A firm hires out motion equipment to laboratories, trade-fair builders and prototype workshops. It needs a ball screw linear stage: a motorised slide that moves a fixture back and forth on a bench or up a wall. Each unit is bolted down, rewired and crated for every hire, often by someone new to it, and may run eight hours a day in dry, lightly dusty rooms. Sooner or later a hirer drives it into its end.

The firm's drive boxes feed two-phase stepper motors at 24 V and 2 A a phase. Its spare motors have the NEMA 23 face: 38.1 mm pilot, four holes on a 47.14 mm square, 6.35 mm shaft. Its fixture plates, up to 120 mm long, bolt flat onto four M4 threads on a 25 mm square. Its benches offer M4 screws from below in two rows 20 mm apart, at varying spacing lengthwise. The host machine provides limit switches, guards and, for upright use, a brake. The stage needs places for the switches and their flag.

The maker is a general machine shop with turning, milling, sheet metal, welding and assembly. It buys castings, mouldings, profiles, plating and motion components from the usual suppliers.

| Target or limit | Value |
|---|---|
| Yearly volume | 2,000 |
| Usable stroke | 300 mm |
| Payload, on the fixture threads | 25 kg lying, 15 kg upright |
| Thrust | 470 N at 80 mm/s |
| Position error over the stroke | 0.1 mm |
| Overall, with motor | 550 × 65 × 90 mm |
| Mass | 3 kg |
| Full motor torque against either end | no lasting damage |
| Room temperature | 10 to 35 °C |
| Motor exchange | 15 minutes, hex keys, screw bearings undisturbed |
| Price to the hire firm | €320 |

# The design

**What the hirer can do to it**

1. **Three load cases.** Work is 470 N at 80 mm/s. Lying, the payload weighs 245 N; upright, it pulls 147 N along the screw. The worst case is a stall against an end, which depends on the motor and lead chosen next.

**Thrust from a 2 A motor**

2. **A 4 mm lead.** At 90 % efficiency, 470 N needs 470 × 0.004 / (2π × 0.9) = 0.33 N m at 1,200 rpm. A NEMA 23 motor 56 mm long holds 0.95 N m and gives about 0.33 N m at that speed. A 10 mm lead would need only 480 rpm but 0.83 N m, more than the 0.67 N m the motor gives at a crawl. The stall thrust is 2π × 0.95 × 0.9 / 0.004 = 1,340 N, and both screw supports are fixed for it.

3. **A 12 mm rolled screw, class C7.** Its root is 9.9 mm. Over the 422 mm span, with pinned ends, it buckles at about 5.4 kN, four times the stall. A 16 mm screw would add 0.29 kg for strength nobody needs. C7 allows about 0.05 mm of lead error in 300 mm, half the position allowance, but heat and the end plate's joint take more than the rest.

**Fitting 300 mm of stroke into 550 × 65 × 90**

4. **Motor in line.** A motor folded beside the 42 mm carriage makes the stage at least 98 mm wide. Folded above, it exceeds the height limit. In line, the stage is 539 × 57 × 80 mm. Carriage, nut flange, lock washers and screw heads take 113.2 mm of the 422 mm span, leaving 308.8 mm between stops: 300 mm plus about 4 mm at each end.

5. **Screw axis 50 mm up, load face at 66 mm.** Bracket and end plate stop at 65 mm and the nut's flange is cut flat at the same height, so fixture plates pass over all three. Only the motor and its plate stand higher. With the carriage at its motor-side stop, the fixture pattern's centre is still 109 mm from that plate; a 120 mm fixture needs 60.

**A straight path under 25 kg**

6. **A supported 12 mm profile rail.** Two 10 mm round rods held at their ends would sag 1.9 mm under 245 N at mid-span, or 0.47 mm with clamped ends. The rail lies along the base on sixteen M3 screws.

7. **Two short guide blocks, 40 mm apart.** The life rating of each allows 390 N, 2.5 N m in roll and 1.3 N m in pitch and yaw, a tenth of its static ratings. Full thrust at the load face, 16 mm above the screw, gives 470 × 0.016 = 7.5 N m, far too much for one block. The pair takes it as 7.5 / 0.04 = 190 N on each. The second block makes the stage 40 mm longer and adds cost. The fixture pattern sits 6 mm from the pair's middle, where its threads miss the block screws.

8. **An extruded base, 40 × 20 mm, in 6061-T6.** A solid aluminium bar weighs 1.0 kg; the hollow section weighs about 0.41 kg and brings slots for M4 nuts on all four sides. The bench screws can therefore sit anywhere lengthwise, and the switches bolt to one side. At 2,000 a year, 930 m of section justifies its own die. The wall under the rail is 4 mm thick and takes the rail screws directly.

**Holding the screw against a stall**

9. **One 608 bearing at each end, each taking thrust one way.** A paired angular-contact bearing with a locknut would carry more, but needs a deeper housing, a threaded journal and more money. Here the screw's shoulders sit between the inner rings, and a shim behind the far bearing, 0.1 mm thicker than the gauged room, closes the end play. The aluminium base outgrows the steel screw by 12 × 10⁻⁶ × 422 × 15 = 0.08 mm from 20 to 35 °C, so some preload remains.

10. **A bracket with a foot at the drive end.** The stall acts 30 mm above the base. Two 3 mm dowels take the thrust at 670 N / 7.1 mm² = 95 MPa. A heel screw from inside the base stops the upright lifting: 1,340 × 30 / 16.5 = 2.4 kN if it works alone, against 4.4 kN of preload. Two foot screws pull on long nuts in the top slots.

11. **A flat plate at the far end.** It goes on after the screw and carriage, so the shim can be gauged first. Its two M4 screws see about 3.5 kN each at stall, also against 4.4 kN. Bending peaks at the screw counterbores: 1,340 × 40 / 370 mm³ = 145 MPa, against 240 MPa yield.

**Changing a motor between hires**

12. **A motor plate separate from the bearing bracket.** A jaw coupling, 20 mm across and rated 3 N m, joins shaft and screw and passes no thrust. The plate's bore is 24 mm, so the motor comes out with its own hub after four screws. The bearings stay put.

13. **No moving cable.** The motor's four leads leave through a grommet in its rear cap and end in a keyed plug.

**Making**

- Base: extruded, sawn and faced. The rail seat is milled, then holes are drilled, reamed and tapped. Clear anodised.
- Motor plate, end plate, bracket, carriage: milled from 6061-T6 bar, black anodised. Castings would need four sets of tooling and still need their seats milled.
- Slot nuts: sawn from C45 flat bar, drilled, tapped, zinc plated.
- Bought: motor, screw with nut and machined ends, rail with two blocks, coupling, bearings, shim, dowels, screws, lock washers, square nuts, plug.

**Assembly and service**

1. Slide the nuts into the base slots.
2. Push the rail against its seat's flank, screw it down from the middle outward, and run both blocks on.
3. Press the dowels into the bracket; fix its foot, then its heel.
4. On the bench, fit the carriage over the nut, tighten the six flange screws and press on both bearings.
5. Lower this group in and slide the drive bearing into the bracket.
6. Gauge and lay the shim, then fit the end plate.
7. With the carriage near the bracket, where the screw centres it, tighten the eight block screws.
8. Fit coupling, motor plate and motor; clamp the hubs.

The nut's grease hole faces up.

**Check against the brief**

- Volume: to be tested in production; the die and milling suit 2,000 a year.
- Stroke: met as drawn, 308.8 mm between stops; the end rings must leave 300 mm.
- Lying payload: met. The pattern's centre is 26 mm from the farther block, so the nearer one carries 245 × 26 / 40 = 160 N against 390, or 350 N with full thrust at the load face as well. Sideways there is less room, since roll adds to that load: 12 mm off centre, 25 kg brings the nearer block to 160 / 390 + 245 × 0.012 / (2 × 2.5) = 1.0 of its life rating. With full thrust at the load face as well, 2 mm does.
- Upright payload: met with its centre up to 90 mm above the load face. The motor lifts it, with 950 N at a crawl against 147 N. Centred at the load face it acts 16 mm from the screw: 2.4 N m, or 60 N on each block. At 90 mm above, it gives 147 × 0.106 = 15.6 N m, or the full 390 N.
- Thrust: to be tested. The motor has no margin at 80 mm/s, and 470 N is about a third of a 608's static rating, high for so small a bearing. At the load face, 470 N is within the guide blocks' rating. It may act up to 17 mm above that face without a payload, but hardly any higher than the face with 25 kg aboard. A motor with more torque at 1,200 rpm has to be sought for the firm's boxes; if there is none, would less thrust at 80 mm/s do?
- Position: missed at 35 °C. Besides its lead error of 0.05 mm, the screw grows by 12 × 10⁻⁶ × 300 × 15 = 0.054 mm, and the end plate's joint opens at its upper edge, by an estimated 0.015 mm at 470 N: 0.12 mm in all, without the nut's play. A C5 screw, 0.023 mm in 300 mm, with a preloaded nut should bring it to 0.09 mm with the screw at 35 °C. Running may warm it by only 2 K more before the limit is reached, so this has to be tested warm; the motor must cover that nut's drag too.
- Size: to be checked. As drawn it is 539 × 57 × 80 mm without the motor lead, but end rings and any longer motor must fit in the last 11 mm.
- Mass: to be checked. As drawn it is under 2.7 kg, so a motor over 0.3 kg heavier could break the limit.
- Full torque at the ends: missed. Supports and screws hold, but 1,340 N is about the bearing's whole static rating. Each millimetre that the contact lies off the screw's axis can put 1.3 N m on the carriage, or 34 N on each guide block, which a static rating of 3.9 kN bears. The stops are metal on metal, so the host must home on switches. Angular-contact bearings of the same 8 × 22 × 7 mm must replace the 608s, with dust covers, and with a preload and a life at eight hours a day to be worked out. An elastic ring round the screw at each end must soften the blow and keep it central, to be tested at full torque and at 80 mm/s, where the spinning rotor adds its own push. The stroke leaves it 4.4 mm at each end; its hardness, and how it is held clear of the turning screw, have to be worked out.
- Temperature: to be tested. Preload lasts for 20 K if the stage warms evenly; it goes sooner if only the base warms. A 35 °C room leaves 5 K for the motor's heat, so the new bearings' preload must allow for more.
- Bench, motor, fixture and switch interfaces: met. The bottom slots are 20 mm apart. The motor plate has a 38.15 mm recess and M4 threads on a 47.14 mm square, the hub a 6.35 mm bore, the load face four M4 threads on a 25 mm square. Switches bolt to a side slot, their flag to M3 threads in the carriage. Which plug the drive boxes take must be asked.
- Motor exchange: to be timed.
- Price: not costed; quotes have to be set against €320 before release. The extruded base serves it; the second block, C5 screw, new bearings and end rings add to it.

The screw is open apart from the nut's wipers, so these and the guide blocks' seals have to be tested in light dust. It doesn't lock itself, so the upright brake stays with the host.

The model that follows has neither the C5 screw, the new bearings nor the end rings yet. It can't be released until all three are in and the motor is settled: one that holds more than 0.95 N m also raises the stall thrust that bearings, rings and both supports must bear.

design.py (build123d, millimetres) builds the pieces and their assembly, and ends with product, the parts list, where each made piece names the folder of its shop programs. Its other words: bodies: what moves as one, the first standing still; joins: how the copies of a body hold; joints: a tree, each at 0 in the pose drawn; flexible: thin and springy; stops: copies that meet at the end of a range; couples: gears, screws, belts and cables; order: each copy with the way it comes from, and how far; show: about six seconds of the product at work; along: threaded on before the wire is fixed; carries: the load of its use; yearly: how many are made in a year; spec: the ratings, loads, sizes and flows of such a product; drives: what moves each axis; tools: tool points with their payload; unit: two parts of one bought reducer or screw; harnesses: wires and cables with their ends, holds and runs, cut to length. Part 1 of 2:

FILE: design.py
"""Open ball screw stage, 40 wide: 300 stroke, 12 x 4 screw, MGN12 guide, NEMA 23 stepper.

Y runs along the screw from the motor's mounting face, Z up from the base's underside.
Plates and round pieces are built about the screw's axis as their own Z, with their own Y up;
base, guide and carriage are built along their own X.
"""

from functools import cache
from math import atan2, cos, degrees, pi, radians, sin, sqrt

from build123d import *


# Layout
STROKE = 300
SPAN = STROKE + 122  # clear between bracket and end plate, with some overtravel at each end
AXIS_Z = 50
PLATE_T = 9
BRACKET_Y = 52  # the bracket's carriage side
END_Y = BRACKET_Y + SPAN
CARRIAGE_Y = 220
EDGE = 0.3  # edge break
LEAD_IN = 0.5

# Metric threads, and holes for ISO 4762 screws
M1_6, M2, M2_5, M3, M4 = 1.6, 2, 2.5, 3, 4
PITCH = {M1_6: 0.35, M2: 0.4, M2_5: 0.45, M3: 0.5, M4: 0.7}
CLEARANCE = {M1_6: 1.8, M2_5: 2.9, M3: 3.4, M4: 4.5}
COUNTERBORE = {M2_5: 5.2, M3: 6, M4: 8}
HEAD_D = {M2_5: 4.5, M3: 5.5, M4: 7}
KEY = {M2: 0.9, M2_5: 2, M3: 2.5, M4: 3}
M4_SINK = 4.5  # counterbore depth
THREAD_MOUTH = 0.2  # countersink beyond a thread
RUN_OUT = 2  # pitches of drilled hole under a blind thread

# Dowels: ISO 2338 3 m6 x 10, pressed into blind holes of bracket and plates, a slip fit in the base
DOWEL_D, DOWEL_L, DOWEL_IN = 3, 10, 4.5
DOWEL_TIGHT, DOWEL_FREE, DOWEL_DRILL = DOWEL_D - 0.02, DOWEL_D + 0.02, DOWEL_D - 0.2
DOWEL_ROOM, REAMER_ROOM = 7, 1  # depth in the base; drilled hole under a blind reamed one

# Base
BASE_L, BASE_W, BASE_H = END_Y - PLATE_T, 40, 20
BASE_R = 0.4
SLOT_SIDE = 10
SLOT_MOUTH, SLOT_ROOM, SLOT_LIP, SLOT_STEP, SLOT_DEPTH = 4.5, 8.4, 1.4, 5.3, 7.2  # for M4 square nuts
SLOT_R = 0.8
TOP_WALL, BOTTOM_WALL = 4, 1.5  # the wall under the rail's seat takes its threads
VOID_NECK, VOID_W, VOID_SHOULDER, VOID_WAIST = 8.6, 14, 7.8, 3
CENTRE_LINE = 0.3  # depth of the vee that marks the middle of the top
PORT_SIDE, PORT_Z, PORT_D = 17, 7, 2.5  # corner ports, from the section's middle
CORE_THREAD = 13
CORE_HOLES = [(s * SLOT_SIDE, BASE_H / 2 - AXIS_Z) for s in (-1, 1)]  # about the screw's axis
PLATE_DOWELS = [(s * PORT_SIDE, BASE_H / 2 + PORT_Z - AXIS_Z) for s in (-1, 1)]  # in the upper ports
SQUARE_NUT_W, SQUARE_NUT_T = 7, 3.2  # DIN 557 M4
SLOT_NUT_L, SLOT_NUT_W, SLOT_NUT_T, SLOT_NUT_R = 16, 8, 3.5, 0.3  # spreads the bracket's pull along the slot's lips
MOUNT_FROM_END = 60
SIDE_NUTS, SIDE_NUT_PITCH = 6, 7.5  # in the +X side slot, for the host's limit switches

# Guide: MGN12 rail and two MGN12C blocks
RAIL_Y, RAIL_L, RAIL_W, RAIL_H = 73, STROKE + 100, 12, 8
RAIL_SEAT, RAIL_SEAT_W, RAIL_SEAT_R, RAIL_EDGE = 0.6, RAIL_W + 0.2, 5, 0.2  # milled in the base; the rail lies against its +X flank, the datum
RAIL_Z = BASE_H - RAIL_SEAT
RAIL_FIRST, RAIL_PITCH, RAIL_COUNT = 15, 25, 16
RAIL_HOLE, RAIL_SINK = 3.5, 4.5
RAIL_HOLES = [RAIL_Y + RAIL_FIRST + k * RAIL_PITCH for k in range(RAIL_COUNT)]
BALL_D = 2.381  # 3/32 inch, in block and nut
RACE_R, CHANNEL_R = 1.24, 1.35  # loaded and unloaded ball ways
TRACK_SIDE, TRACK_Z, TURN_R, BLOCK_BALLS = 6.2, 5.5, 2.1, 19
BLOCK_W, BLOCK_BOTTOM, BLOCK_TOP = 27, 3, 13  # heights above the rail's underside
BLOCK_L, BLOCK_CAP, BLOCK_SEAL, BLOCK_GAP, SEAL_GAP = 21.7, 5, 1.5, 0.5, 0.1
BLOCK_GRID, BLOCK_THREAD = (15, 20), 3.5
SEAL_SCREW_SIDE, SEAL_SCREW_Z, SEAL_SCREW_L = 7, 10.5, 8
KEEPER_D, KEEPER_SIDE, KEEPER_L, KEEPER_LEG = 0.4, 4.75, 30, 3.5

# Bearings: 608, at both ends of the screw and in the motor
BEARING_BORE, BEARING_D, BEARING_W = 8, 22, 7
INNER_RING_D, SHIELD_D, SHIELD_SINK = 12.2, 18, 0.5  # balls, cage and shields go with the outer ring
SHIELD_BEAD_D, SHIELD_BEAD_BORE, SHIELD_BEAD_H = 17, 13.6, 0.3
BEARING_BALLS, BEARING_BALL_D, BEARING_PCD, BEARING_RACE_R = 7, 3.969, 15, 2.06  # 5/32 inch balls

# Motor: NEMA 23
MOTOR_W, MOTOR_L, MOTOR_GRID, MOTOR_HOLE = 56.4, 56, 47.14, 5
MOTOR_HOLES = [(u * MOTOR_GRID / 2, v * MOTOR_GRID / 2) for u in (-1, 1) for v in (-u, u)]
PILOT_D, PILOT_H = 38.1, 1.6
FLANGE_T, FLANGE_R, FRONT_CAP_L, REAR_CAP_L = 5, 4, 11, 12
STACK_L = MOTOR_L - FRONT_CAP_L - REAR_CAP_L
STACK_Y = -FRONT_CAP_L - STACK_L / 2
SCALLOP, SCALLOP_R, SCALLOP_EDGE_R = 9.5, 6.5, 2.5
TIE_GRID, TIE_SINK, TIE_L = (51, 30), 3, 53  # length
CAP_HOLE = 9.5
SHAFT_D, SHAFT_L, SHAFT_FLAT, SHAFT_FLAT_L = 6.35, 20.6, 0.5, 15
YOKE_FLATS, STATOR_BORE, AIR_GAP = 50, 35, 0.1
POLES, POLE_W, SHOE_T, SHOE_ANGLE, POLE_TEETH = 8, 5, 1.8, 39, 6
ROTOR_TEETH, TOOTH_GAP, TOOTH_DEPTH = 50, 1.2, 0.8
MAGNET_D, MAGNET_T, SPACER_D, SPACER_L = 30, 3, 11, 2
FORMER_T, FORMER_RIM, COIL_T, COIL_FROM, COIL_TO = 0.5, 4.5, 3.5, 20, 24.4
CAP_WALL, CAP_BOSS_D, SEAT_FLOOR = 3, 27, 2
ROTOR_ROOM, SEAT_RELIEF = 1, 0.5  # between each boss and the rotor; before the front bearing's inner ring
WAVE_H, WAVE_FREE, WAVE_T, WAVE_BORE = 1, 1.3, 0.5, 16  # the spring washer's fitted and free height, strip and bore
BOARD_W, BOARD_H, BOARD_T, PAD_PITCH = 18, 9, 1, 2
PEG_D, PEG_PITCH, PAD_HOLE, PAD_ROWS = 1.5, 11, 1, 5
FRONT_BEARING_Y, REAR_BEARING_Y = -SEAT_FLOOR - BEARING_W, SEAT_FLOOR + WAVE_H - MOTOR_L
BOARD_Y, BOARD_R = STACK_Y - STACK_L / 2 - FORMER_RIM, COIL_FROM - FORMER_T / 2
GROMMET_Y, GROMMET_W, GROMMET_COLLAR, GROMMET_OUT, GROMMET_BORE = -50, 7, 11, 2, 4
PLUG_W, PLUG_H, PLUG_L, PLUG_NOSE, PLUG_PITCH, PLUG_WAY = 12.5, 6.5, 18, 6, 2.5, 1.8
PLUG_AT = (-42, 15, PLUG_H / 2)

# Motor plate, end plate and bearing bracket
MOTOR_PLATE_W, MOTOR_PLATE_H, MOTOR_PLATE_R = 57, 80, 3
RECESS_D, RECESS_DEPTH, PASSAGE_D = 38.15, 2, 24  # for the NEMA 23 pilot and the coupling
END_PLATE_W, END_PLATE_R = 42, 2.5
PLATE_FOOT_R = 1
PLATE_LIFT = 0.3  # both plates end above the base's mounting face
SUPPORT_H = 65  # top of bracket and end plate
BRACKET_R, FOOT_L, FOOT_H, FOOT_SCREW = 4, 21, 8, 14  # lengths from the carriage side
FOOT_HOLES = [(s * SLOT_SIDE, BASE_H + FOOT_H - AXIS_Z, -FOOT_SCREW) for s in (-1, 1)]  # over the top slots
HEEL_Y, HEEL_THREAD = BRACKET_Y - PLATE_T / 2, 13  # a screw from inside the base holds the upright down
HEEL_HOLE = (0, BASE_H - AXIS_Z, HEEL_Y - BRACKET_Y)
BRACKET_DOWELS = [(s * PORT_SIDE, *HEEL_HOLE[1:]) for s in (-1, 1)]  # they square the bracket and take its thrust
BEARING_SEAT_D, SHOULDER_D = BEARING_D + 0.01, 19  # H7 for a 608: the outer ring slides up to its shoulder
SHIM_D, SHIM_T = BEARING_D - 0.1, 0.5  # behind the far outer ring, chosen in steps of 0.02

# Ball screw and nut: SFU1204
SCREW_D, LEAD, BALL_CIRCLE_R = 12, 4, 6.2
DRIVE_JOURNAL, FAR_JOURNAL = 27, 8
JOURNAL_SEAT_D, JOURNAL_END_D = BEARING_BORE + 0.009, BEARING_BORE - 0.01  # k6 in the bearings, g6 beyond
NUT_D, NUT_L, NUT_BORE = 21.98, 35, 12.8  # 22 g6
NUT_FLANGE_D, NUT_FLANGE_T, NUT_FLATS, NUT_PCD = 42, 8, 30, 32
NUT_Y = CARRIAGE_Y - NUT_FLANGE_T
LOCK_D, LOCK_BORE, LOCK_T, LOCK_GAP = 7, 4.1, 1.2, 0.5  # DIN 7980 M4
NUT_HOLES = [(NUT_PCD / 2 * cos(radians(a)), NUT_PCD / 2 * sin(radians(a))) for a in (-45, 0, 45, 135, 180, 225)]
GREASE_D, GREASE_DEPTH, GREASE_WAY = 3.3, 5, 1.5  # depth and way
WIPER_D, WIPER_T, WIPER_SEAT, WIPER_GAP = 17.5, 2.5, 3, 0.15  # depths
WIPER_RECESS_D, WIPER_RECESS = 14.5, 0.6
WIPERS_AT = (WIPER_SEAT - WIPER_T / 2, NUT_L - WIPER_SEAT + WIPER_T / 2)
SET_SCREW_L = 2
RETURN_L, RETURN_W, RETURN_ANGLE, RETURN_LIFT, NUT_BALLS = 12, 4.5, 80, 1.3, 15
CIRCUITS = [(a, LEAD * (a / 360 + 3.5)) for a in (-30, 450, 930)]  # each return's angle and place

# Carriage
CARRIAGE_L, CARRIAGE_W, CARRIAGE_BOTTOM = 100, 42, -19  # heights from the screw's axis
LOAD_CLEAR = 1  # a payload passes over both supports and the nut's flange
CARRIAGE_TOP = SUPPORT_H + LOAD_CLEAR - AXIS_Z
SEAT_Z, SEAT_W = RAIL_Z + BLOCK_TOP - AXIS_Z, BLOCK_W + 0.4  # with side play to set the nut in line with the screw
NUT_SEAT_D, NUT_SEAT_DEPTH, SCREW_WAY_D = 22.01, 27.5, 14  # 22 H7, the nut's pilot
LOAD_AT, LOAD_GRID, LOAD_THREAD = 52.5, 25, 10  # depth; near the blocks' middle, clear of their screws
BLOCK_AT, BLOCK_PITCH, BLOCK_SINK = 38.5, 40, 6.6  # the first block, the second's distance from it, depth
FLAG_PITCH, FLAG_THREAD = 10, 6  # in both sides
NUT_THREAD = 9
BLOCK_Y = CARRIAGE_Y + BLOCK_AT
LOAD_HOLES = [(LOAD_AT + u * LOAD_GRID / 2, v * LOAD_GRID / 2) for u in (-1, 1) for v in (-u, u)]
BLOCK_HOLES = [(BLOCK_AT + k * BLOCK_PITCH + u * BLOCK_GRID[0] / 2, v * BLOCK_GRID[1] / 2)
               for k in (0, 1) for u in (-1, 1) for v in (-u, u)]
FLAG_HOLES = [(CARRIAGE_L / 2, s * FLAG_PITCH / 2) for s in (-1, 1)]

# Jaw coupling: D20 L25
COUPLING_Y, COUPLING_D, COUPLING_L = 9.5, 20, 25
COUPLING_TURN = 65
HUB_L, JAW_H, JAW_ANGLE, JAW_ROOT_D = 10, 4.5, 45, 10  # jaws
SLIT_W, CROSS_SLIT_AT = 0.8, 7.5
CLAMP_AT, CLAMP_OFFSET, CLAMP_SEAT = 4, 6.2, 3
SPIDER_T, SPIDER_RING_D, SPIDER_BORE = 4.8, 9.6, 7

ON_FLOOR = (Align.CENTER, Align.CENTER, Align.MIN)
HANGING = (Align.CENTER, Align.CENTER, Align.MAX)


def polar(r, angle):
    return r * cos(radians(angle)), r * sin(radians(angle))


def facing(point, way):
    """A place for a hole or screw whose mouth or head looks along way."""
    return Plane(origin=point, z_dir=way).location


def tapped_hole(d, depth, blind=True):
    """A countersunk metric thread at each current location."""
    CounterSinkHole(d / 2, d / 2 + THREAD_MOUTH, depth, 90)
    if blind:
        Hole((d - PITCH[d]) / 2, depth + RUN_OUT * PITCH[d])


def seat_hole(d, depth, lead_in=LEAD_IN):
    """A bore with its lead-in at each current location."""
    Hole(d / 2, depth)
    Cone(d / 2, d / 2 + lead_in, lead_in, align=HANGING, mode=Mode.SUBTRACT)


def dowel_hole():
    """A blind reamed hole that grips a dowel, at each current location."""
    seat_hole(DOWEL_TIGHT, DOWEL_IN, EDGE)
    Hole(DOWEL_DRILL / 2, DOWEL_IN + REAMER_ROOM)


def sectors(inner_d, outer_d, angle, count, start=0):
    with BuildSketch() as ring:
        with PolarLocations(0, count, start):
            Polygon((0, 0), polar(outer_d, -angle / 2), polar(outer_d, angle / 2), align=None)
        Circle(inner_d / 2, mode=Mode.SUBTRACT)
        Circle(outer_d / 2, mode=Mode.INTERSECT)
    return ring.sketch


def plate_outline(width, bottom, top, top_r, bottom_r=0):
    """An upright plate between two heights of the stage, about the screw's axis."""
    with BuildSketch() as outline:
        with Locations((0, bottom - AXIS_Z)):
            Rectangle(width, top - bottom, align=(Align.CENTER, Align.MIN))
        fillet(outline.vertices().group_by(Axis.Y)[-1], top_r)
        if bottom_r:
            fillet(outline.vertices().group_by(Axis.Y)[0], bottom_r)
    return outline.sketch


# ---------------------------------------------------------------- Made pieces


def base_section():
    """The extrusion about its middle: six M4 slots, two screw cores, four ports and a void."""
    side = [(SLOT_MOUTH / 2, -1), (SLOT_MOUTH / 2, SLOT_LIP), (SLOT_ROOM / 2, SLOT_LIP),
            (SLOT_ROOM / 2, SLOT_STEP), (SLOT_MOUTH / 2, SLOT_STEP), (SLOT_MOUTH / 2, SLOT_DEPTH)]
    with BuildSketch() as slot:
        Polygon(*side, *[(-x, y) for x, y in reversed(side)], align=None)
        *_, step, floor = slot.vertices().group_by(Axis.Y)
        fillet([*floor, *(v for v in step if abs(v.X) > SLOT_MOUTH / 2 + SLOT_R)], SLOT_R)
    void = [(VOID_NECK / 2, BOTTOM_WALL - BASE_H / 2), (VOID_NECK / 2, -VOID_SHOULDER / 2), (VOID_W / 2, -VOID_WAIST / 2),
            (VOID_W / 2, VOID_WAIST / 2), (VOID_NECK / 2, VOID_SHOULDER / 2), (VOID_NECK / 2, RAIL_Z - TOP_WALL - BASE_H / 2)]
    with BuildSketch() as section:
        Rectangle(BASE_W, BASE_H)
        with Locations(*[Location((s * SLOT_SIDE, -BASE_H / 2), 0) for s in (-1, 1)],
                       *[Location((s * SLOT_SIDE, BASE_H / 2), 180) for s in (-1, 1)],
                       *[Location((s * BASE_W / 2, 0), s * 90) for s in (-1, 1)]):
            add(slot.sketch, mode=Mode.SUBTRACT)
        fillet([v for v in section.vertices() if abs(v.X) > BASE_W / 2 - BASE_R or abs(v.Y) > BASE_H / 2 - BASE_R], BASE_R)
        Polygon(*void, *[(-x, y) for x, y in reversed(void)], align=None, mode=Mode.SUBTRACT)
        fillet(section.face().inner_wires()[0].vertices(), BASE_R)
        with Locations((0, BASE_H / 2)):
            RegularPolygon(CENTRE_LINE, 4, mode=Mode.SUBTRACT)
        with GridLocations(2 * SLOT_SIDE, 0, 2, 1):
            Circle((M4 - PITCH[M4]) / 2, mode=Mode.SUBTRACT)
        with GridLocations(2 * PORT_SIDE, 2 * PORT_Z, 2, 2):
            Circle(PORT_D / 2, mode=Mode.SUBTRACT)
    return section.sketch


def make_base():
    with BuildPart() as base:
        extrude(Plane.YZ * Pos(0, BASE_H / 2) * base_section(), BASE_L, dir=(1, 0, 0))
        with BuildSketch(Plane.XY.offset(RAIL_Z)):  # MGN12 rail
            with Locations((RAIL_Y - PLATE_T - RAIL_SEAT_R, -RAIL_W / 2)):
                RectangleRounded(BASE_L, RAIL_SEAT_W, RAIL_SEAT_R, align=(Align.MIN, Align.MIN))
        extrude(amount=RAIL_SEAT, mode=Mode.SUBTRACT)
        with Locations(*[(x - PLATE_T, 0, RAIL_Z) for x in RAIL_HOLES]):
            tapped_hole(M3, TOP_WALL + 1, blind=False)
        with Locations(*[(HEEL_Y - PLATE_T, y, BASE_H) for y, *_ in BRACKET_DOWELS]):
            seat_hole(DOWEL_FREE, DOWEL_ROOM, EDGE)
        with Locations(facing((HEEL_Y - PLATE_T, 0, 0), (0, 0, -1))):
            CounterBoreHole(CLEARANCE[M4] / 2, COUNTERBORE[M4] / 2, BASE_H / 2, BASE_H)  # the heel screw's head passes the bottom wall
        for x, way in ((0, -1), (BASE_L, 1)):
            with Locations(*[facing((x, y, z + AXIS_Z), (way, 0, 0)) for y, z in CORE_HOLES]):
                tapped_hole(M4, CORE_THREAD, blind=False)
            with Locations(*[facing((x, y, z + AXIS_Z), (way, 0, 0)) for y, z in PLATE_DOWELS]):
                seat_hole(DOWEL_FREE, DOWEL_ROOM, EDGE)
    return base.part


def base_fixings(outer_z, way):
    """A plate's two counterbores from outside, and its two dowel holes toward the base."""
    with Locations(*[facing((x, y, outer_z), (0, 0, way)) for x, y in CORE_HOLES]):
        Hole(CLEARANCE[M4] / 2)
        seat_hole(COUNTERBORE[M4], M4_SINK, EDGE)
    with Locations(*[facing((x, y, PLATE_T - outer_z), (0, 0, -way)) for x, y in PLATE_DOWELS]):
        dowel_hole()


def make_motor_plate():
    with BuildPart() as plate:
        extrude(plate_outline(MOTOR_PLATE_W, PLATE_LIFT, MOTOR_PLATE_H, MOTOR_PLATE_R, PLATE_FOOT_R), PLATE_T)
        chamfer(plate.edges().filter_by(Plane.XY), EDGE)
        with Locations(facing((0, 0, 0), (0, 0, -1))):
            seat_hole(RECESS_D, RECESS_DEPTH, EDGE)
            with Locations(*MOTOR_HOLES):  # NEMA 23
                tapped_hole(M4, PLATE_T, blind=False)
        with Locations((0, 0, PLATE_T)):
            seat_hole(PASSAGE_D, PLATE_T, EDGE)
        base_fixings(0, -1)
    return plate.part


def make_end_plate():
    with BuildPart() as plate:
        extrude(plate_outline(END_PLATE_W, PLATE_LIFT, SUPPORT_H, END_PLATE_R, PLATE_FOOT_R), PLATE_T)
        chamfer(plate.edges().filter_by(Plane.XY), EDGE)
        with Locations(facing((0, 0, 0), (0, 0, -1))):
            seat_hole(BEARING_SEAT_D, BEARING_W + SHIM_T)
        with Locations((0, 0, PLATE_T)):
            seat_hole(SHOULDER_D, PLATE_T, EDGE)
        base_fixings(PLATE_T, 1)
    return plate.part


def make_bearing_bracket():
    with BuildPart() as bracket:
        extrude(plate_outline(BASE_W, BASE_H, SUPPORT_H, BRACKET_R), -PLATE_T)
        with BuildSketch():
            with Locations((0, BASE_H + FOOT_H / 2 - AXIS_Z)):
                Rectangle(BASE_W, FOOT_H)
        extrude(amount=-FOOT_L)
        chamfer(bracket.edges().group_by(Axis.Z)[-1], EDGE)
        seat_hole(BEARING_SEAT_D, BEARING_W)
        with Locations(facing((0, 0, -PLATE_T), (0, 0, -1))):
            seat_hole(SHOULDER_D, PLATE_T, EDGE)
        with Locations(*[facing(hole, (0, 1, 0)) for hole in FOOT_HOLES]):
            CounterBoreHole(CLEARANCE[M4] / 2, COUNTERBORE[M4] / 2, M4_SINK, FOOT_H)
        with Locations(facing(HEEL_HOLE, (0, -1, 0))):
            tapped_hole(M4, HEEL_THREAD)
        with Locations(*[facing(hole, (0, -1, 0)) for hole in BRACKET_DOWELS]):
            dowel_hole()
    return bracket.part


def make_slot_nut():
    with BuildPart() as nut:
        with BuildSketch(Plane.YZ):
            RectangleRounded(SLOT_NUT_W, SLOT_NUT_T, SLOT_NUT_R, align=(Align.CENTER, Align.MAX))
        extrude(amount=SLOT_NUT_L / 2, both=True)
        tapped_hole(M4, SLOT_NUT_T, blind=False)
    return nut.part


def make_carriage():
    with BuildPart() as carriage:
        with BuildSketch(Plane.XY.offset(CARRIAGE_BOTTOM)):
            Rectangle(CARRIAGE_L, CARRIAGE_W, align=(Align.MIN, Align.CENTER))
        extrude(amount=CARRIAGE_TOP - CARRIAGE_BOTTOM)
        chamfer(carriage.edges().group_by(Axis.Z)[-1], EDGE)
        with BuildSketch(Plane.XY.offset(SEAT_Z)):  # MGN12C block
            Rectangle(CARRIAGE_L, SEAT_W, align=(Align.MIN, Align.CENTER))
        extrude(amount=CARRIAGE_BOTTOM - SEAT_Z, mode=Mode.SUBTRACT)
        chamfer(carriage.edges().filter_by(Axis.X).group_by(Axis.Z)[0], EDGE)
        with Locations(facing((0, 0, 0), (-1, 0, 0))):
            seat_hole(NUT_SEAT_D, NUT_SEAT_DEPTH)  # SFU1204 nut
        with Locations(facing((CARRIAGE_L, 0, 0), (1, 0, 0))):
            seat_hole(SCREW_WAY_D, CARRIAGE_L)
        with Locations(*[facing((0, y, z), (-1, 0, 0)) for y, z in NUT_HOLES]):
            tapped_hole(M4, NUT_THREAD)
        with Locations(*[(x, y, CARRIAGE_TOP) for x, y in LOAD_HOLES]):
            tapped_hole(M4, LOAD_THREAD)
        with Locations(*[(x, y, CARRIAGE_TOP) for x, y in BLOCK_HOLES]):
            Hole(CLEARANCE[M3] / 2)
            seat_hole(COUNTERBORE[M3], BLOCK_SINK, EDGE)
        with Locations(*[facing((x, s * CARRIAGE_W / 2, z), (0, s, 0)) for x, z in FLAG_HOLES for s in (-1, 1)]):
            tapped_hole(M3, FLAG_THREAD)  # for a switch flag
    return carriage.part


# ---------------------------------------------------------------- Bought: jaw coupling


def coupling_hub(bore):
    """A clamp hub with two jaws: slit along +X, clamp screw from -Y."""
    with BuildPart() as hub:
        Cylinder(COUPLING_D / 2, HUB_L, align=ON_FLOOR)
        chamfer(hub.edges().sort_by(Axis.Z)[0], LEAD_IN)
        extrude(Pos(0, 0, HUB_L) * sectors(JAW_ROOT_D, COUPLING_D, JAW_ANGLE, 2, 90), JAW_H)
        with Locations(facing((0, 0, 0), (0, 0, -1))):
            seat_hole(bore, HUB_L, EDGE)
        with Locations(facing((CLAMP_OFFSET, -COUPLING_D / 2, CLAMP_AT), (0, -1, 0))):
            CounterBoreHole(CLEARANCE[M2_5] / 2, COUNTERBORE[M2_5] / 2, COUPLING_D / 2 - CLAMP_SEAT, COUPLING_D / 2)
            Hole(M2_5 / 2)
        Box(COUPLING_D, SLIT_W, HUB_L, align=(Align.MIN, Align.CENTER, Align.MIN), mode=Mode.SUBTRACT)
        with Locations((0, 0, CROSS_SLIT_AT)):
            Box(COUPLING_D, 2 * COUPLING_D, SLIT_W, align=(Align.MIN, Align.CENTER, Align.MIN), mode=Mode.SUBTRACT)
    return hub.part


def make_motor_hub():
    return coupling_hub(SHAFT_D)


def make_screw_hub():
    return coupling_hub(BEARING_BORE)


def make_spider():
    with BuildPart() as spider:
        with BuildSketch():
            add(sectors(SPIDER_BORE, COUPLING_D, 90 - JAW_ANGLE, 4))
            Circle(SPIDER_RING_D / 2)
            Circle(SPIDER_BORE / 2, mode=Mode.SUBTRACT)
        extrude(amount=SPIDER_T / 2, both=True)
    return spider.part


# ---------------------------------------------------------------- Bought: ball screw and nut


@cache
def groove_turn(radius):
    """One right-handed turn of the ball groove."""
    with BuildPart() as turn:
        with BuildLine():
            Helix(LEAD, LEAD, BALL_CIRCLE_R)
        with BuildSketch(Plane.XZ):
            with Locations((BALL_CIRCLE_R, 0)):
                Circle(radius)
        sweep(is_frenet=True)
    return turn.part


def turns(length):
    return [(0, 0, k * LEAD) for k in range(-1, int(length / LEAD) + 2)]


def circuit_point(angle):
    """A ball's centre in its circuit; round angle 0 the return lifts it over the crest and back one lead."""
    t = min(max(angle / RETURN_ANGLE + 0.5, 0), 1)
    return (*polar(BALL_CIRCLE_R + RETURN_LIFT * sin(pi * t), angle), LEAD * (angle / 360 + cos(pi * t) / 2))


def circuit_places():
    return [Pos(0, 0, z) * Rot(0, 0, angle) for angle, z in CIRCUITS]


def nut_ball_places():
    way = Polyline(*[circuit_point(a - RETURN_ANGLE / 2) for a in range(0, 360, 4)], close=True)
    return [circuit * Pos(way @ ((k + 0.5) / NUT_BALLS)) for circuit in circuit_places() for k in range(NUT_BALLS)]


def return_pocket():
    _, across, along = circuit_point(RETURN_ANGLE / 2)
    with BuildPart() as pocket:
        with BuildSketch(Plane.YZ):
            SlotOverall(RETURN_L, RETURN_W, rotation=degrees(atan2(along, across)))
        extrude(amount=NUT_D / 2 + 1)
    return pocket.part


def make_ball_screw():
    with BuildPart() as screw:
        with Locations((0, 0, -DRIVE_JOURNAL)):
            Cylinder(JOURNAL_END_D / 2, DRIVE_JOURNAL + SPAN + FAR_JOURNAL, align=ON_FLOOR)
        chamfer(screw.edges().filter_by(GeomType.CIRCLE), LEAD_IN)
        with Locations((0, 0, -BEARING_W)):
            Cylinder(JOURNAL_SEAT_D / 2, SPAN + 2 * BEARING_W, align=ON_FLOOR)
        Cylinder(SCREW_D / 2, SPAN, align=ON_FLOOR, rotation=(0, 0, 90))
        with Locations(*turns(SPAN)):
            add(groove_turn(RACE_R), mode=Mode.SUBTRACT)
    return screw.part


def make_ball_nut():
    with BuildPart() as nut:
        with BuildSketch():
            Circle(NUT_FLANGE_D / 2)
            Rectangle(2 * NUT_FLANGE_D, NUT_FLATS, mode=Mode.INTERSECT)
        extrude(amount=NUT_FLANGE_T)
        Cylinder(NUT_D / 2, NUT_L, align=ON_FLOOR)
        chamfer(nut.edges().group_by(Axis.Z)[0] + nut.edges().group_by(Axis.Z)[-1], EDGE)
        with Locations(*NUT_HOLES):
            Hole(CLEARANCE[M4] / 2)
        Cylinder(NUT_BORE / 2, NUT_L, align=ON_FLOOR, rotation=(0, 0, 30), mode=Mode.SUBTRACT)
        with Locations(facing((0, 0, 0), (0, 0, -1)), (0, 0, NUT_L)):
            seat_hole(WIPER_D, WIPER_SEAT, EDGE)
        with Locations(*turns(NUT_L)):
            add(groove_turn(RACE_R), mode=Mode.SUBTRACT)
        with Locations(*circuit_places()):
            add(return_pocket(), mode=Mode.SUBTRACT)
        with Locations(facing((0, NUT_FLATS / 2, NUT_FLANGE_T / 2), (0, 1, 0))):
            CounterBoreHole(GREASE_WAY / 2, GREASE_D / 2, GREASE_DEPTH, NUT_FLATS / 2)
        with Locations(*[facing((0, -NUT_FLATS / 2, z), (0, -1, 0)) for z in WIPERS_AT]):
            Hole(M2 / 2, (NUT_FLATS - WIPER_D) / 2 + 0.5)
    return nut.part


def make_ball_return():
    with BuildPart() as insert:
        add(return_pocket())
        Cylinder(NUT_D / 2, RETURN_L, rotation=(0, 0, 180), mode=Mode.INTERSECT)
        Cylinder(NUT_BORE / 2, RETURN_L, rotation=(0, 0, 180), mode=Mode.SUBTRACT)
        with BuildLine():
            way = Spline(*[circuit_point(a) for a in range(-RETURN_ANGLE, RETURN_ANGLE + 1, 20)])
        with BuildSketch(Plane(way @ 0, z_dir=way % 0)):
            Circle(CHANNEL_R)
        sweep(mode=Mode.SUBTRACT)
    return insert.part


def wiper(at, outward):
    """A ring, built at its place in the nut, whose lip follows the groove behind a recess in its outer face."""
    with BuildPart() as way:
        with Locations((0, 0, at)):
            Cylinder(SCREW_D / 2 + WIPER_GAP / 2, WIPER_T + 1, rotation=(0, 0, 90))
        with Locations(*[turn for turn in turns(NUT_L) if -2 * LEAD < turn[2] - at < LEAD]):
            add(groove_turn(RACE_R - WIPER_GAP), mode=Mode.SUBTRACT)
    with BuildPart() as ring:
        with Locations((0, 0, at)):
            Cylinder(WIPER_D / 2, WIPER_T)
        with Locations((0, 0, at + outward * WIPER_T / 2)):
            Hole(WIPER_RECESS_D / 2, WIPER_RECESS)
        add(way.part, mode=Mode.SUBTRACT)
    return ring.part


def make_flange_wiper():
    return wiper(WIPERS_AT[0], -1)


def make_tail_wiper():
    return wiper(WIPERS_AT[1], 1)


def make_wiper_screw():
    with BuildPart() as screw:
        Cylinder(M2 / 2, SET_SCREW_L, align=HANGING)
        with BuildSketch():
            RegularPolygon(KEY[M2] / 2, 6, major_radius=False)
        extrude(amount=-SET_SCREW_L / 2, mode=Mode.SUBTRACT)
    return screw.part


# ---------------------------------------------------------------- Bought: guide


def rail_section(gap=0):
    """The rail's outline, or that of a lip which follows it at a gap."""
    with BuildSketch() as section:
        Rectangle(RAIL_W + 2 * gap, RAIL_H + gap, align=(Align.CENTER, Align.MIN))
        chamfer(section.vertices().group_by(Axis.Y)[-1], LEAD_IN)
        chamfer(section.vertices().group_by(Axis.Y)[0], RAIL_EDGE)
        with Locations((-TRACK_SIDE, TRACK_Z), (TRACK_SIDE, TRACK_Z)):
            Circle(RACE_R - gap, mode=Mode.SUBTRACT)
    return section.sketch


def block_section(inset, screw_hole):
    with BuildSketch() as section:
        with Locations((0, BLOCK_BOTTOM)):
            Rectangle(BLOCK_W - 2 * inset, BLOCK_TOP - BLOCK_BOTTOM - inset, align=(Align.CENTER, Align.MIN))
        chamfer(section.vertices(), LEAD_IN)
        if screw_hole:
            with Locations((-SEAL_SCREW_SIDE, SEAL_SCREW_Z), (SEAL_SCREW_SIDE, SEAL_SCREW_Z)):
                Circle(screw_hole / 2, mode=Mode.SUBTRACT)
    return section.sketch


def block_ball_places():
    way = SlotCenterToCenter(BLOCK_L, 2 * TURN_R).wire()
    return [Pos(0, s * (TRACK_SIDE + TURN_R), TRACK_Z) * Pos(way @ (k / BLOCK_BALLS)) for s in (-1, 1) for k in range(BLOCK_BALLS)]


def make_rail():
    with BuildPart() as rail:
        with BuildSketch(Plane.YZ):
            add(rail_section())
            with Locations((-KEEPER_SIDE, TRACK_Z), (KEEPER_SIDE, TRACK_Z)):
                Rectangle(2 * KEEPER_D, 2 * KEEPER_D, mode=Mode.SUBTRACT)
        extrude(amount=RAIL_L)
        with Locations(*[(x - RAIL_Y, 0, RAIL_H) for x in RAIL_HOLES]):
            CounterBoreHole(RAIL_HOLE / 2, COUNTERBORE[M3] / 2, RAIL_SINK, RAIL_H)
    return rail.part


def make_guide_block():
    with BuildPart() as block:
        with BuildSketch(Plane.YZ):
            add(block_section(0, 0))
            Rectangle(RAIL_W + 2 * BLOCK_GAP, 2 * (RAIL_H + BLOCK_GAP), mode=Mode.SUBTRACT)
            with Locations((0, TRACK_Z)):
                with GridLocations(2 * TRACK_SIDE, 0, 2, 1):
                    Circle(RACE_R, mode=Mode.SUBTRACT)
                with GridLocations(2 * (TRACK_SIDE + 2 * TURN_R), 0, 2, 1):
                    Circle(CHANNEL_R, mode=Mode.SUBTRACT)
        extrude(amount=BLOCK_L / 2, both=True)
        with Locations((0, 0, BLOCK_TOP)), GridLocations(*BLOCK_GRID, 2, 2):
            tapped_hole(M3, BLOCK_THREAD)
        with Locations(*[facing((u * BLOCK_L / 2, v * SEAL_SCREW_SIDE, SEAL_SCREW_Z), (u, 0, 0)) for u in (-1, 1) for v in (-1, 1)]):
            Hole(M1_6 / 2, BLOCK_THREAD)
    return block.part


def make_block_cap():
    with BuildPart() as cap:
        with BuildSketch(Plane.YZ):
            add(block_section(EDGE, CLEARANCE[M1_6]))
            Rectangle(RAIL_W + 2 * BLOCK_GAP, 2 * (RAIL_H + BLOCK_GAP), mode=Mode.SUBTRACT)
        extrude(amount=BLOCK_CAP)
        with Locations(*[(0, s * (TRACK_SIDE + TURN_R), TRACK_Z) for s in (-1, 1)]):
            Torus(TURN_R, CHANNEL_R, mode=Mode.SUBTRACT)
        with Locations(facing(((KEEPER_L - BLOCK_L) / 2, 0, TRACK_Z), (0, 1, 0))):
            Hole(KEEPER_D / 2, KEEPER_SIDE + KEEPER_LEG)
    return cap.part


def make_block_seal():
    with BuildPart() as seal:
        with BuildSketch(Plane.YZ):
            add(block_section(EDGE, CLEARANCE[M1_6]))
            add(rail_section(SEAL_GAP), mode=Mode.SUBTRACT)
        extrude(amount=BLOCK_SEAL)
    return seal.part


def make_retaining_wire():
    with BuildPart() as wire:
        with BuildLine():
            way = FilletPolyline((-KEEPER_L / 2, KEEPER_LEG), (-KEEPER_L / 2, 0), (KEEPER_L / 2, 0), (KEEPER_L / 2, KEEPER_LEG), radius=KEEPER_D)
        with BuildSketch(Plane(way @ 0, z_dir=way % 0)):
            Circle(KEEPER_D / 2)
        sweep()
    return wire.part


# ---------------------------------------------------------------- Bought: stepper motor


def motor_outline():
    with BuildSketch() as outline:
        Rectangle(MOTOR_W, MOTOR_W)
        with GridLocations(MOTOR_W, MOTOR_W, 2, 2):
            RectangleRounded(2 * SCALLOP, 2 * SCALLOP, SCALLOP_R, mode=Mode.SUBTRACT)
        fillet([v for v in outline.vertices() if max(abs(v.X), abs(v.Y)) > MOTOR_W / 2 - EDGE], SCALLOP_EDGE_R)
    return outline.sketch


def octagon(flats, mode=Mode.ADD):
    RegularPolygon(flats / 2, POLES, major_radius=False, rotation=180 / POLES, mode=mode)


def winding_room():
    with BuildSketch() as room:
        octagon(YOKE_FLATS)
        Circle(CAP_BOSS_D / 2, mode=Mode.SUBTRACT)
    return room.sketch


def cap_seat(length):
    """A cap's bearing seat under the current location on its joint face, in a boss that ends short of the rotor."""
    Hole(STATOR_BORE / 2, ROTOR_ROOM)
    with Locations((0, 0, -ROTOR_ROOM)):
        seat_hole(BEARING_D, length - ROTOR_ROOM - SEAT_FLOOR)


def make_motor_front_cap():
    with BuildPart() as cap:
        with BuildSketch():
            RectangleRounded(MOTOR_W, MOTOR_W, FLANGE_R)
        extrude(amount=-FLANGE_T)
        extrude(motor_outline(), -FRONT_CAP_L)
        Cylinder(PILOT_D / 2, PILOT_H, align=ON_FLOOR)
        chamfer(cap.edges().sort_by(Axis.Z)[-1], EDGE)
        extrude(Pos(0, 0, -CAP_WALL) * winding_room(), -FRONT_CAP_L, mode=Mode.SUBTRACT)
        with Locations(facing((0, 0, -FRONT_CAP_L), (0, 0, -1))):
            cap_seat(FRONT_CAP_L)
            Hole(SHOULDER_D / 2, FRONT_CAP_L - SEAT_FLOOR + SEAT_RELIEF)  # only the 608's outer ring meets the shoulder
        Hole(CAP_HOLE / 2)
        with Locations(*MOTOR_HOLES):
            Hole(MOTOR_HOLE / 2)
        with GridLocations(*TIE_GRID, 2, 2):
            CounterBoreHole(CLEARANCE[M3] / 2, COUNTERBORE[M3] / 2, TIE_SINK)
    return cap.part


def make_motor_rear_cap():
    with BuildPart() as cap:
        extrude(motor_outline(), REAR_CAP_L)
        chamfer(cap.edges().group_by(Axis.Z)[0], LEAD_IN)
        extrude(Pos(0, 0, CAP_WALL) * winding_room(), REAR_CAP_L, mode=Mode.SUBTRACT)
        with Locations((0, 0, REAR_CAP_L)):
            cap_seat(REAR_CAP_L)
        with Locations(facing((0, 0, 0), (0, 0, -1))):
            seat_hole(CAP_HOLE, SEAT_FLOOR, EDGE)
        with GridLocations(*TIE_GRID, 2, 2):
            Hole(M3 / 2)
        with Locations((0, -MOTOR_W / 2, MOTOR_L + GROMMET_Y - GROMMET_W / 2)):
            Box(GROMMET_W, GROMMET_W, REAR_CAP_L, align=ON_FLOOR, mode=Mode.SUBTRACT)
    return cap.part


def make_motor_stator():
    gaps = [pole * 360 / POLES + (k - POLE_TEETH / 2) * 360 / ROTOR_TEETH for pole in range(POLES) for k in range(1, POLE_TEETH)]
    with BuildPart() as stator:
        with BuildSketch():
            add(motor_outline())
            octagon(YOKE_FLATS, Mode.SUBTRACT)
            add(sectors(STATOR_BORE, STATOR_BORE + 2 * SHOE_T, SHOE_ANGLE, POLES))
            with PolarLocations(STATOR_BORE / 2 + TOOTH_DEPTH, POLES):
                Rectangle((YOKE_FLATS - STATOR_BORE) / 2, POLE_W, align=(Align.MIN, Align.CENTER))
            with Locations(*[Location(polar(STATOR_BORE / 2, a), a) for a in gaps]):
                Rectangle(2 * TOOTH_DEPTH, TOOTH_GAP, mode=Mode.SUBTRACT)
            with GridLocations(*TIE_GRID, 2, 2):
                Circle(CLEARANCE[M3] / 2, mode=Mode.SUBTRACT)
        extrude(amount=STACK_L / 2, both=True)
    return stator.part


def coil_former():
    """One of two halves, from the stack's middle: a rim, and a sleeve with a cheek round each pole."""
    with BuildPart() as bobbin:
        with BuildSketch(Plane.YZ.offset(COIL_FROM)):
            Rectangle(POLE_W + 2 * FORMER_T, STACK_L / 2 + FORMER_T, align=(Align.CENTER, Align.MIN))
        extrude(amount=YOKE_FLATS / 2 - COIL_FROM)
        with BuildSketch(Plane.YZ.offset(COIL_FROM)):
            Rectangle(POLE_W + 2 * (FORMER_T + COIL_T), STACK_L / 2 + FORMER_RIM, align=(Align.CENTER, Align.MIN))
        extrude(amount=-FORMER_T)
    with BuildPart() as former:
        with BuildSketch():
            octagon(YOKE_FLATS)
            octagon(YOKE_FLATS - 2 * FORMER_T, Mode.SUBTRACT)
        extrude(amount=STACK_L / 2 + FORMER_RIM)
        with PolarLocations(0, POLES):
            add(bobbin.part)
            Box(YOKE_FLATS, POLE_W, STACK_L / 2, align=(Align.MIN, Align.CENTER, Align.MIN), mode=Mode.SUBTRACT)
    return former.part


def make_front_former():
    return coil_former()


def make_rear_former():
    with BuildPart() as former:
        add(coil_former())
        with Locations((0, COIL_FROM - FORMER_T / 2, STACK_L / 2 + FORMER_RIM)), GridLocations(PEG_PITCH, 0, 2, 1):
            Cylinder(PEG_D / 2, BOARD_T, align=ON_FLOOR)  # the board's pegs
    return former.part


def make_coil():
    with BuildPart() as coil:
        with BuildSketch(Plane.YZ.offset(COIL_FROM)):
            RectangleRounded(POLE_W + 2 * (FORMER_T + COIL_T), STACK_L + 2 * (FORMER_T + COIL_T), COIL_T + 1)
            Rectangle(POLE_W + 2 * FORMER_T, STACK_L + 2 * FORMER_T, mode=Mode.SUBTRACT)
        extrude(amount=COIL_TO - COIL_FROM)
    return coil.part


def make_motor_board():
    with BuildPart() as board:
        with BuildSketch():
            RectangleRounded(BOARD_W, BOARD_H, 1)
            with GridLocations(PAD_PITCH, PAD_ROWS, 4, 2):  # leads and coil ends
                Circle(PAD_HOLE / 2, mode=Mode.SUBTRACT)
            with GridLocations(PEG_PITCH, 0, 2, 1):
                Circle(PEG_D / 2, mode=Mode.SUBTRACT)
        extrude(amount=-BOARD_T)
    return board.part


def make_grommet():
    """It slides into the rear cap's notch, and the stack shuts it in."""
    with BuildPart() as grommet:
        with BuildSketch():
            Circle(GROMMET_COLLAR / 2)
            Rectangle(GROMMET_COLLAR / 2, GROMMET_COLLAR, align=(Align.MIN, Align.CENTER))
        extrude(amount=-GROMMET_OUT)
        with Locations((-GROMMET_W / 2, 0, 0)):
            Box(REAR_CAP_L - MOTOR_L - GROMMET_Y + GROMMET_W / 2, GROMMET_W, (MOTOR_W - YOKE_FLATS) / 2, align=(Align.MIN, Align.CENTER, Align.MIN))
        Hole(GROMMET_BORE / 2)
    return grommet.part


def make_motor_plug():
    """Four ways, with the leads' end at its origin and a key on its nose."""
    with BuildPart() as plug:
        with BuildSketch(Plane.YZ):
            RectangleRounded(PLUG_W, PLUG_H, LEAD_IN)
        extrude(amount=PLUG_L - PLUG_NOSE)
        with BuildSketch(Plane.YZ):
            Rectangle(PLUG_W - 2, PLUG_H - 2)
            Rectangle(PLUG_WAY, PLUG_H / 2, align=(Align.CENTER, Align.MIN))
        extrude(amount=PLUG_L)
        with BuildSketch(Plane.YZ.offset(PLUG_L)):
            with GridLocations(PLUG_PITCH, 0, 4, 1):
                Rectangle(PLUG_WAY, PLUG_WAY)
        extrude(amount=-PLUG_NOSE, mode=Mode.SUBTRACT)
    return plug.part


def make_motor_shaft():
    with BuildPart() as shaft:
        Cylinder(SHAFT_D / 2, SHAFT_L, align=ON_FLOOR)
        Cylinder(BEARING_BORE / 2, -REAR_BEARING_Y, align=HANGING)
        ends = shaft.edges().filter_by(GeomType.CIRCLE).sort_by(Axis.Z)
        chamfer([ends[0], ends[-1]], LEAD_IN)
        with Locations((SHAFT_D / 2 - SHAFT_FLAT, 0, SHAFT_L)):
            Box(SHAFT_D, SHAFT_D, SHAFT_FLAT_L, align=(Align.MIN, Align.CENTER, Align.MAX), mode=Mode.SUBTRACT)
    return shaft.part


def make_rotor_core():
    with BuildPart() as core:
        with BuildSketch():
            Circle(STATOR_BORE / 2 - AIR_GAP)
            with PolarLocations(STATOR_BORE / 2 - AIR_GAP, ROTOR_TEETH):
                Rectangle(2 * TOOTH_DEPTH, TOOTH_GAP, mode=Mode.SUBTRACT)
            Circle(BEARING_BORE / 2, mode=Mode.SUBTRACT)
        extrude(amount=(STACK_L - MAGNET_T) / 2)
    return core.part


def shaft_ring(d, length):
    with BuildPart() as ring:
        Cylinder(d / 2, length, align=ON_FLOOR)
        Hole(BEARING_BORE / 2)
    return ring.part


def make_rotor_magnet():
    return shaft_ring(MAGNET_D, MAGNET_T)


def make_rotor_spacer():
    return shaft_ring(SPACER_D, SPACER_L)


def make_spring_washer():
    """A bowed washer, at its free height, that presses the rear bearing's outer ring forward."""
    with BuildPart() as washer:
        with BuildSketch(Plane.XZ):
            with BuildLine():
                low = ThreePointArc((-BEARING_D / 2, 0), (0, WAVE_FREE - WAVE_T), (BEARING_D / 2, 0))
                high = ThreePointArc((-BEARING_D / 2, WAVE_T), (0, WAVE_FREE), (BEARING_D / 2, WAVE_T))
                Line(low @ 0, high @ 0)
                Line(low @ 1, high @ 1)
            make_face()
        extrude(amount=BEARING_D / 2, both=True)
        Cylinder(BEARING_D / 2 - 0.1, 4 * WAVE_H, mode=Mode.INTERSECT)
        Hole(WAVE_BORE / 2)
    return washer.part


# ---------------------------------------------------------------- Standard parts


def make_outer_ring():
    """Of a shielded 608, with its shields and balls."""
    with BuildPart() as ring:
        Cylinder(BEARING_D / 2, BEARING_W, align=ON_FLOOR)
        chamfer(ring.edges().filter_by(GeomType.CIRCLE), EDGE)
        Hole(INNER_RING_D / 2 + 0.05)
        with Locations((0, 0, 0), (0, 0, BEARING_W)):
            Hole(SHIELD_D / 2, SHIELD_SINK)
        with BuildSketch(Plane.XY.offset(BEARING_W / 2)):
            Circle(SHIELD_BEAD_D / 2)
            Circle(SHIELD_BEAD_BORE / 2, mode=Mode.SUBTRACT)
        extrude(amount=BEARING_W / 2 - SHIELD_SINK + SHIELD_BEAD_H, both=True)
        with Locations((0, 0, BEARING_W / 2)), PolarLocations(BEARING_PCD / 2, BEARING_BALLS, 180 / BEARING_BALLS):
            Sphere(BEARING_BALL_D / 2)
    return ring.part


def make_inner_ring():
    with BuildPart() as ring:
        add(shaft_ring(INNER_RING_D, BEARING_W))
        with Locations((0, 0, BEARING_W / 2)):
            Torus(BEARING_PCD / 2, BEARING_RACE_R, mode=Mode.SUBTRACT)
    return ring.part


def make_bearing_shim():
    with BuildPart() as shim:
        Cylinder(SHIM_D / 2, SHIM_T, align=ON_FLOOR)
        Hole(SHOULDER_D / 2)
    return shim.part


def make_dowel():
    with BuildPart() as dowel:
        Cylinder(DOWEL_D / 2, DOWEL_L, align=ON_FLOOR)
        chamfer(dowel.edges().filter_by(GeomType.CIRCLE), EDGE)
    return dowel.part


def make_cap_screw(d, length):
    """ISO 4762."""
    with BuildPart() as screw:
        Cylinder(HEAD_D[d] / 2, d, align=ON_FLOOR)
        Cylinder(d / 2, length, align=HANGING)
        ends = screw.edges().filter_by(GeomType.CIRCLE).sort_by(Axis.Z)
        chamfer([ends[0], ends[-1]], d / 10)
        with BuildSketch(Plane.XY.offset(d)):
            RegularPolygon(KEY[d] / 2, 6, major_radius=False)
        extrude(amount=-0.55 * d, mode=Mode.SUBTRACT)
    return screw.part


def make_pan_screw(d, length):
    """Cross-recessed, inside the bought units."""
    with BuildPart() as screw:
        Cylinder(0.88 * d, 0.7 * d, align=ON_FLOOR)
        fillet(screw.edges().sort_by(Axis.Z)[-1], 0.3 * d)
        Cylinder(d / 2, length, align=HANGING)
        chamfer(screw.edges().sort_by(Axis.Z)[0], d / 10)
        with BuildSketch(Plane.XY.offset(0.7 * d)):
            Rectangle(d, d / 4)
            Rectangle(d / 4, d)
        extrude(amount=-0.4 * d, mode=Mode.SUBTRACT)
    return screw.part


def make_square_nut():
    with BuildPart() as nut:
        Box(SQUARE_NUT_W, SQUARE_NUT_W, SQUARE_NUT_T, align=ON_FLOOR)
        chamfer(nut.edges().group_by(Axis.Z)[-1], LEAD_IN)
        Hole(M4 / 2)
    return nut.part


def make_lock_washer():
    with BuildPart() as washer:
        Cylinder(LOCK_D / 2, LOCK_T, align=ON_FLOOR)
        Hole(LOCK_BORE / 2)
        Box(LOCK_D, LOCK_GAP, LOCK_T, align=(Align.MIN, Align.CENTER, Align.MIN), mode=Mode.SUBTRACT)
    return washer.part


def make_ball():
    with BuildPart() as ball:
        Sphere(BALL_D / 2)
    return ball.part


def on_axis(y, turn=0, back=False):
    """A place on the screw's axis: own Z toward the far end (or back to the motor), own X turned up from -X."""
    return Plane((0, y, AXIS_Z), x_dir=(-1, 0, 0), z_dir=(0, 1, 0)).location * Rot(0, 0, turn) * Rot(180 * back, 0, 0)


def lengthwise(x, y, z):
    """A place with own X toward the far end."""
    return Location((x, y, z), (0, 0, 90))

if __name__ == "__main__":
    outer_ring, inner_ring, square_nut, slot_nut = make_outer_ring(), make_inner_ring(), make_square_nut(), make_slot_nut()
    m3x8, m3x30, m4x10, m4x12, m4x16 = (make_cap_screw(*size) for size in ((M3, 8), (M3, 30), (M4, 10), (M4, 12), (M4, 16)))
    clamp_screw, tie_screw, seal_screw = make_cap_screw(M2_5, 8), make_pan_screw(M3, TIE_L), make_pan_screw(M1_6, SEAL_SCREW_L)
    ball, ball_return, wiper_screw, lock_washer = make_ball(), make_ball_return(), make_wiper_screw(), make_lock_washer()
    guide_block, block_cap, block_seal, retaining_wire = make_guide_block(), make_block_cap(), make_block_seal(), make_retaining_wire()
    coil, core, spacer, dowel = make_coil(), make_rotor_core(), make_rotor_spacer(), make_dowel()

    blocks = [lengthwise(0, BLOCK_Y + k * BLOCK_PITCH, RAIL_Z) for k in (0, 1)]
    block_ends = [block * Rot(0, 0, turn) for block in blocks for turn in (0, 180)]
    nut = on_axis(NUT_Y)
    motor_hub = on_axis(COUPLING_Y, COUPLING_TURN + 90)
    screw_hub = on_axis(COUPLING_Y + COUPLING_L, COUPLING_TURN, back=True)
    clamp = facing((CLAMP_OFFSET, -CLAMP_SEAT, CLAMP_AT), (0, -1, 0))
    bottom_nuts = [Pos(s * SLOT_SIDE, y, SLOT_LIP) for y in (PLATE_T + MOUNT_FROM_END, END_Y - MOUNT_FROM_END) for s in (-1, 1)]
    side_nuts = [facing((BASE_W / 2 - SLOT_LIP, PLATE_T + (k + 0.5) * SIDE_NUT_PITCH, (BASE_H - SLOT_ROOM + SQUARE_NUT_W) / 2), (-1, 0, 0))
                 for k in range(SIDE_NUTS)]

    assembly = Compound(children=[
        lengthwise(0, PLATE_T, 0) * make_base(),  # Base-1
        on_axis(0) * make_motor_plate(),  # Motor plate-1
        on_axis(END_Y) * make_end_plate(),  # End plate-1
        on_axis(BRACKET_Y) * make_bearing_bracket(),  # Bearing bracket-1
        lengthwise(0, CARRIAGE_Y, AXIS_Z) * make_carriage(),  # Carriage-1
        motor_hub * make_motor_hub(),  # Motor hub-1
        screw_hub * make_screw_hub(),  # Screw hub-1
        on_axis(COUPLING_Y + COUPLING_L / 2, COUPLING_TURN + 45) * make_spider(),  # Spider-1
        *[hub * clamp * clamp_screw for hub in (motor_hub, screw_hub)],  # Clamp screw
        *[on_axis(y) * outer_ring for y in (BRACKET_Y - BEARING_W, END_Y)],  # Bearing outer ring
        *[on_axis(y) * inner_ring for y in (BRACKET_Y - BEARING_W, END_Y)],  # Bearing inner ring
        on_axis(END_Y + BEARING_W) * make_bearing_shim(),  # Bearing shim-1
        *[Pos(x, HEEL_Y, BASE_H + DOWEL_IN - DOWEL_L) * dowel for x, *_ in BRACKET_DOWELS],  # Bracket dowel
        *[on_axis(y) * Pos(*hole) * dowel for y in (PLATE_T - DOWEL_IN, END_Y + DOWEL_IN - DOWEL_L) for hole in PLATE_DOWELS],  # Plate dowel

        on_axis(BRACKET_Y) * make_ball_screw(),  # Ball screw-1
        nut * make_ball_nut(),  # Ball nut-1
        *[nut * place * ball_return for place in circuit_places()],  # Ball return
        *[nut * place * ball for place in nut_ball_places()],  # Nut ball
        nut * make_flange_wiper(),  # Flange wiper-1
        nut * make_tail_wiper(),  # Tail wiper-1
        *[nut * facing((0, -WIPER_D / 2 - SET_SCREW_L, z), (0, -1, 0)) * wiper_screw for z in WIPERS_AT],  # Wiper screw

        lengthwise(0, RAIL_Y, RAIL_Z) * make_rail(),  # Rail-1
        *[block * guide_block for block in blocks],  # Guide block
        *[end * Pos(BLOCK_L / 2, 0, 0) * block_cap for end in block_ends],  # Block cap
        *[end * Pos(BLOCK_L / 2 + BLOCK_CAP, 0, 0) * block_seal for end in block_ends],  # Block seal
        *[end * facing((BLOCK_L / 2 + BLOCK_CAP + BLOCK_SEAL, s * SEAL_SCREW_SIDE, SEAL_SCREW_Z), (1, 0, 0)) * seal_screw
          for end in block_ends for s in (-1, 1)],  # Seal screw
        *[end * Pos(0, KEEPER_SIDE, TRACK_Z) * retaining_wire for end in block_ends],  # Retaining wire
        *[block * place * ball for block in blocks for place in block_ball_places()],  # Block ball

        on_axis(0) * make_motor_front_cap(),  # Motor front cap-1
        on_axis(STACK_Y) * make_motor_stator(),  # Motor stator-1
        on_axis(-MOTOR_L) * make_motor_rear_cap(),  # Motor rear cap-1
        *[on_axis(-TIE_SINK) * place * tie_screw for place in GridLocations(*TIE_GRID, 2, 2)],  # Tie screw
        on_axis(STACK_Y) * make_front_former(),  # Front former-1
        on_axis(STACK_Y, back=True) * make_rear_former(),  # Rear former-1
        *[on_axis(STACK_Y, k * 360 / POLES) * coil for k in range(POLES)],  # Coil
        on_axis(BOARD_Y) * Pos(0, -BOARD_R) * make_motor_board(),  # Motor board-1
        lengthwise(0, GROMMET_Y, AXIS_Z - MOTOR_W / 2) * make_grommet(),  # Grommet-1
        on_axis(SEAT_FLOOR - MOTOR_L) * make_spring_washer(),  # Spring washer-1
        *[on_axis(y) * outer_ring for y in (FRONT_BEARING_Y, REAR_BEARING_Y)],  # Motor outer ring
        *[on_axis(y) * inner_ring for y in (FRONT_BEARING_Y, REAR_BEARING_Y)],  # Motor inner ring
        on_axis(0, COUPLING_TURN + 90) * make_motor_shaft(),  # Motor shaft-1
        *[on_axis(y, k * 180 / ROTOR_TEETH) * core for k, y in enumerate((STACK_Y + MAGNET_T / 2, STACK_Y - STACK_L / 2))],  # Rotor core
        on_axis(STACK_Y - MAGNET_T / 2) * make_rotor_magnet(),  # Rotor magnet-1
        *[on_axis(y) * spacer for y in (-FRONT_CAP_L, REAR_BEARING_Y + BEARING_W)],  # Rotor spacer
        lengthwise(*PLUG_AT) * make_motor_plug(),  # Motor plug-1

        *[Pos(0, y, RAIL_Z + RAIL_H - RAIL_SINK) * m3x8 for y in RAIL_HOLES],  # Rail screw
        *[Pos(x, CARRIAGE_Y + y, AXIS_Z + CARRIAGE_TOP - BLOCK_SINK) * m3x30 for y, x in BLOCK_HOLES],  # Carriage screw
        *[on_axis(NUT_Y, back=True) * Pos(*hole) * lock_washer for hole in NUT_HOLES],  # Lock washer
        *[on_axis(NUT_Y - LOCK_T, back=True) * Pos(*hole) * m4x16 for hole in NUT_HOLES],  # Flange screw
        *[on_axis(-FLANGE_T, back=True) * Pos(*hole) * m4x12 for hole in MOTOR_HOLES],  # Motor screw
        *[facing((x, y, z + AXIS_Z), (0, way, 0)) * m4x16
          for y, way in ((M4_SINK, -1), (END_Y + PLATE_T - M4_SINK, 1)) for x, z in CORE_HOLES],  # Plate screw
        *[Pos(s * SLOT_SIDE, BRACKET_Y - FOOT_SCREW, BASE_H + FOOT_H - M4_SINK) * m4x10 for s in (-1, 1)],  # Bracket screw
        facing((0, HEEL_Y, RAIL_Z - TOP_WALL), (0, 0, -1)) * m4x16,  # Heel screw-1
        *[lengthwise(s * SLOT_SIDE, BRACKET_Y - FOOT_SCREW, BASE_H - SLOT_LIP) * slot_nut for s in (-1, 1)],  # Slot nut
        *[place * square_nut for place in bottom_nuts + side_nuts],  # Mounting nut
    ])


MOTOR = "NEMA 23 stepper motor 57 x 56, 1.8 deg, 2 A, 0.95 N m"
BALL_SCREW = "ball screw SFU1204 C7 with nut, ends machined"
GUIDE = "miniature linear guide MGN12C, 400 long, with two blocks"
COUPLING = "clamp jaw coupling D20 L25, bores 6.35 and 8, 98 Shore A spider, 3 N m"


def copies(name, count=1, first=1):
    return [f"{name}-{k}" for k in range(first, first + count)]


def thread(d, start, end, male=False):
    return {"male": male, "d": d, "pitch": PITCH[d], "from": list(start), "to": list(end)}


def part_of(unit, material, finish, grams, threads=None):
    return {"bought": unit, "material": material, "finish": finish, "grams": grams, **({"threads": threads} if threads else {})}


def put(names, way=None, travel=0):
    return {"put": names, **({"from": list(way), "travel": travel} if way else {})}


ALUMINIUM, SLOT_NUT_STEEL = "aluminium 6061-T6", "steel C45"
ABOVE, BELOW, MOTOR_END, FAR_END = (0, 0, 1), (0, 0, -1), (0, -1, 0), (0, 1, 0)
CLAMP_WAYS = [(-cos(radians(a)), 0, sin(radians(a))) for a in (COUPLING_TURN, COUPLING_TURN + 90)]
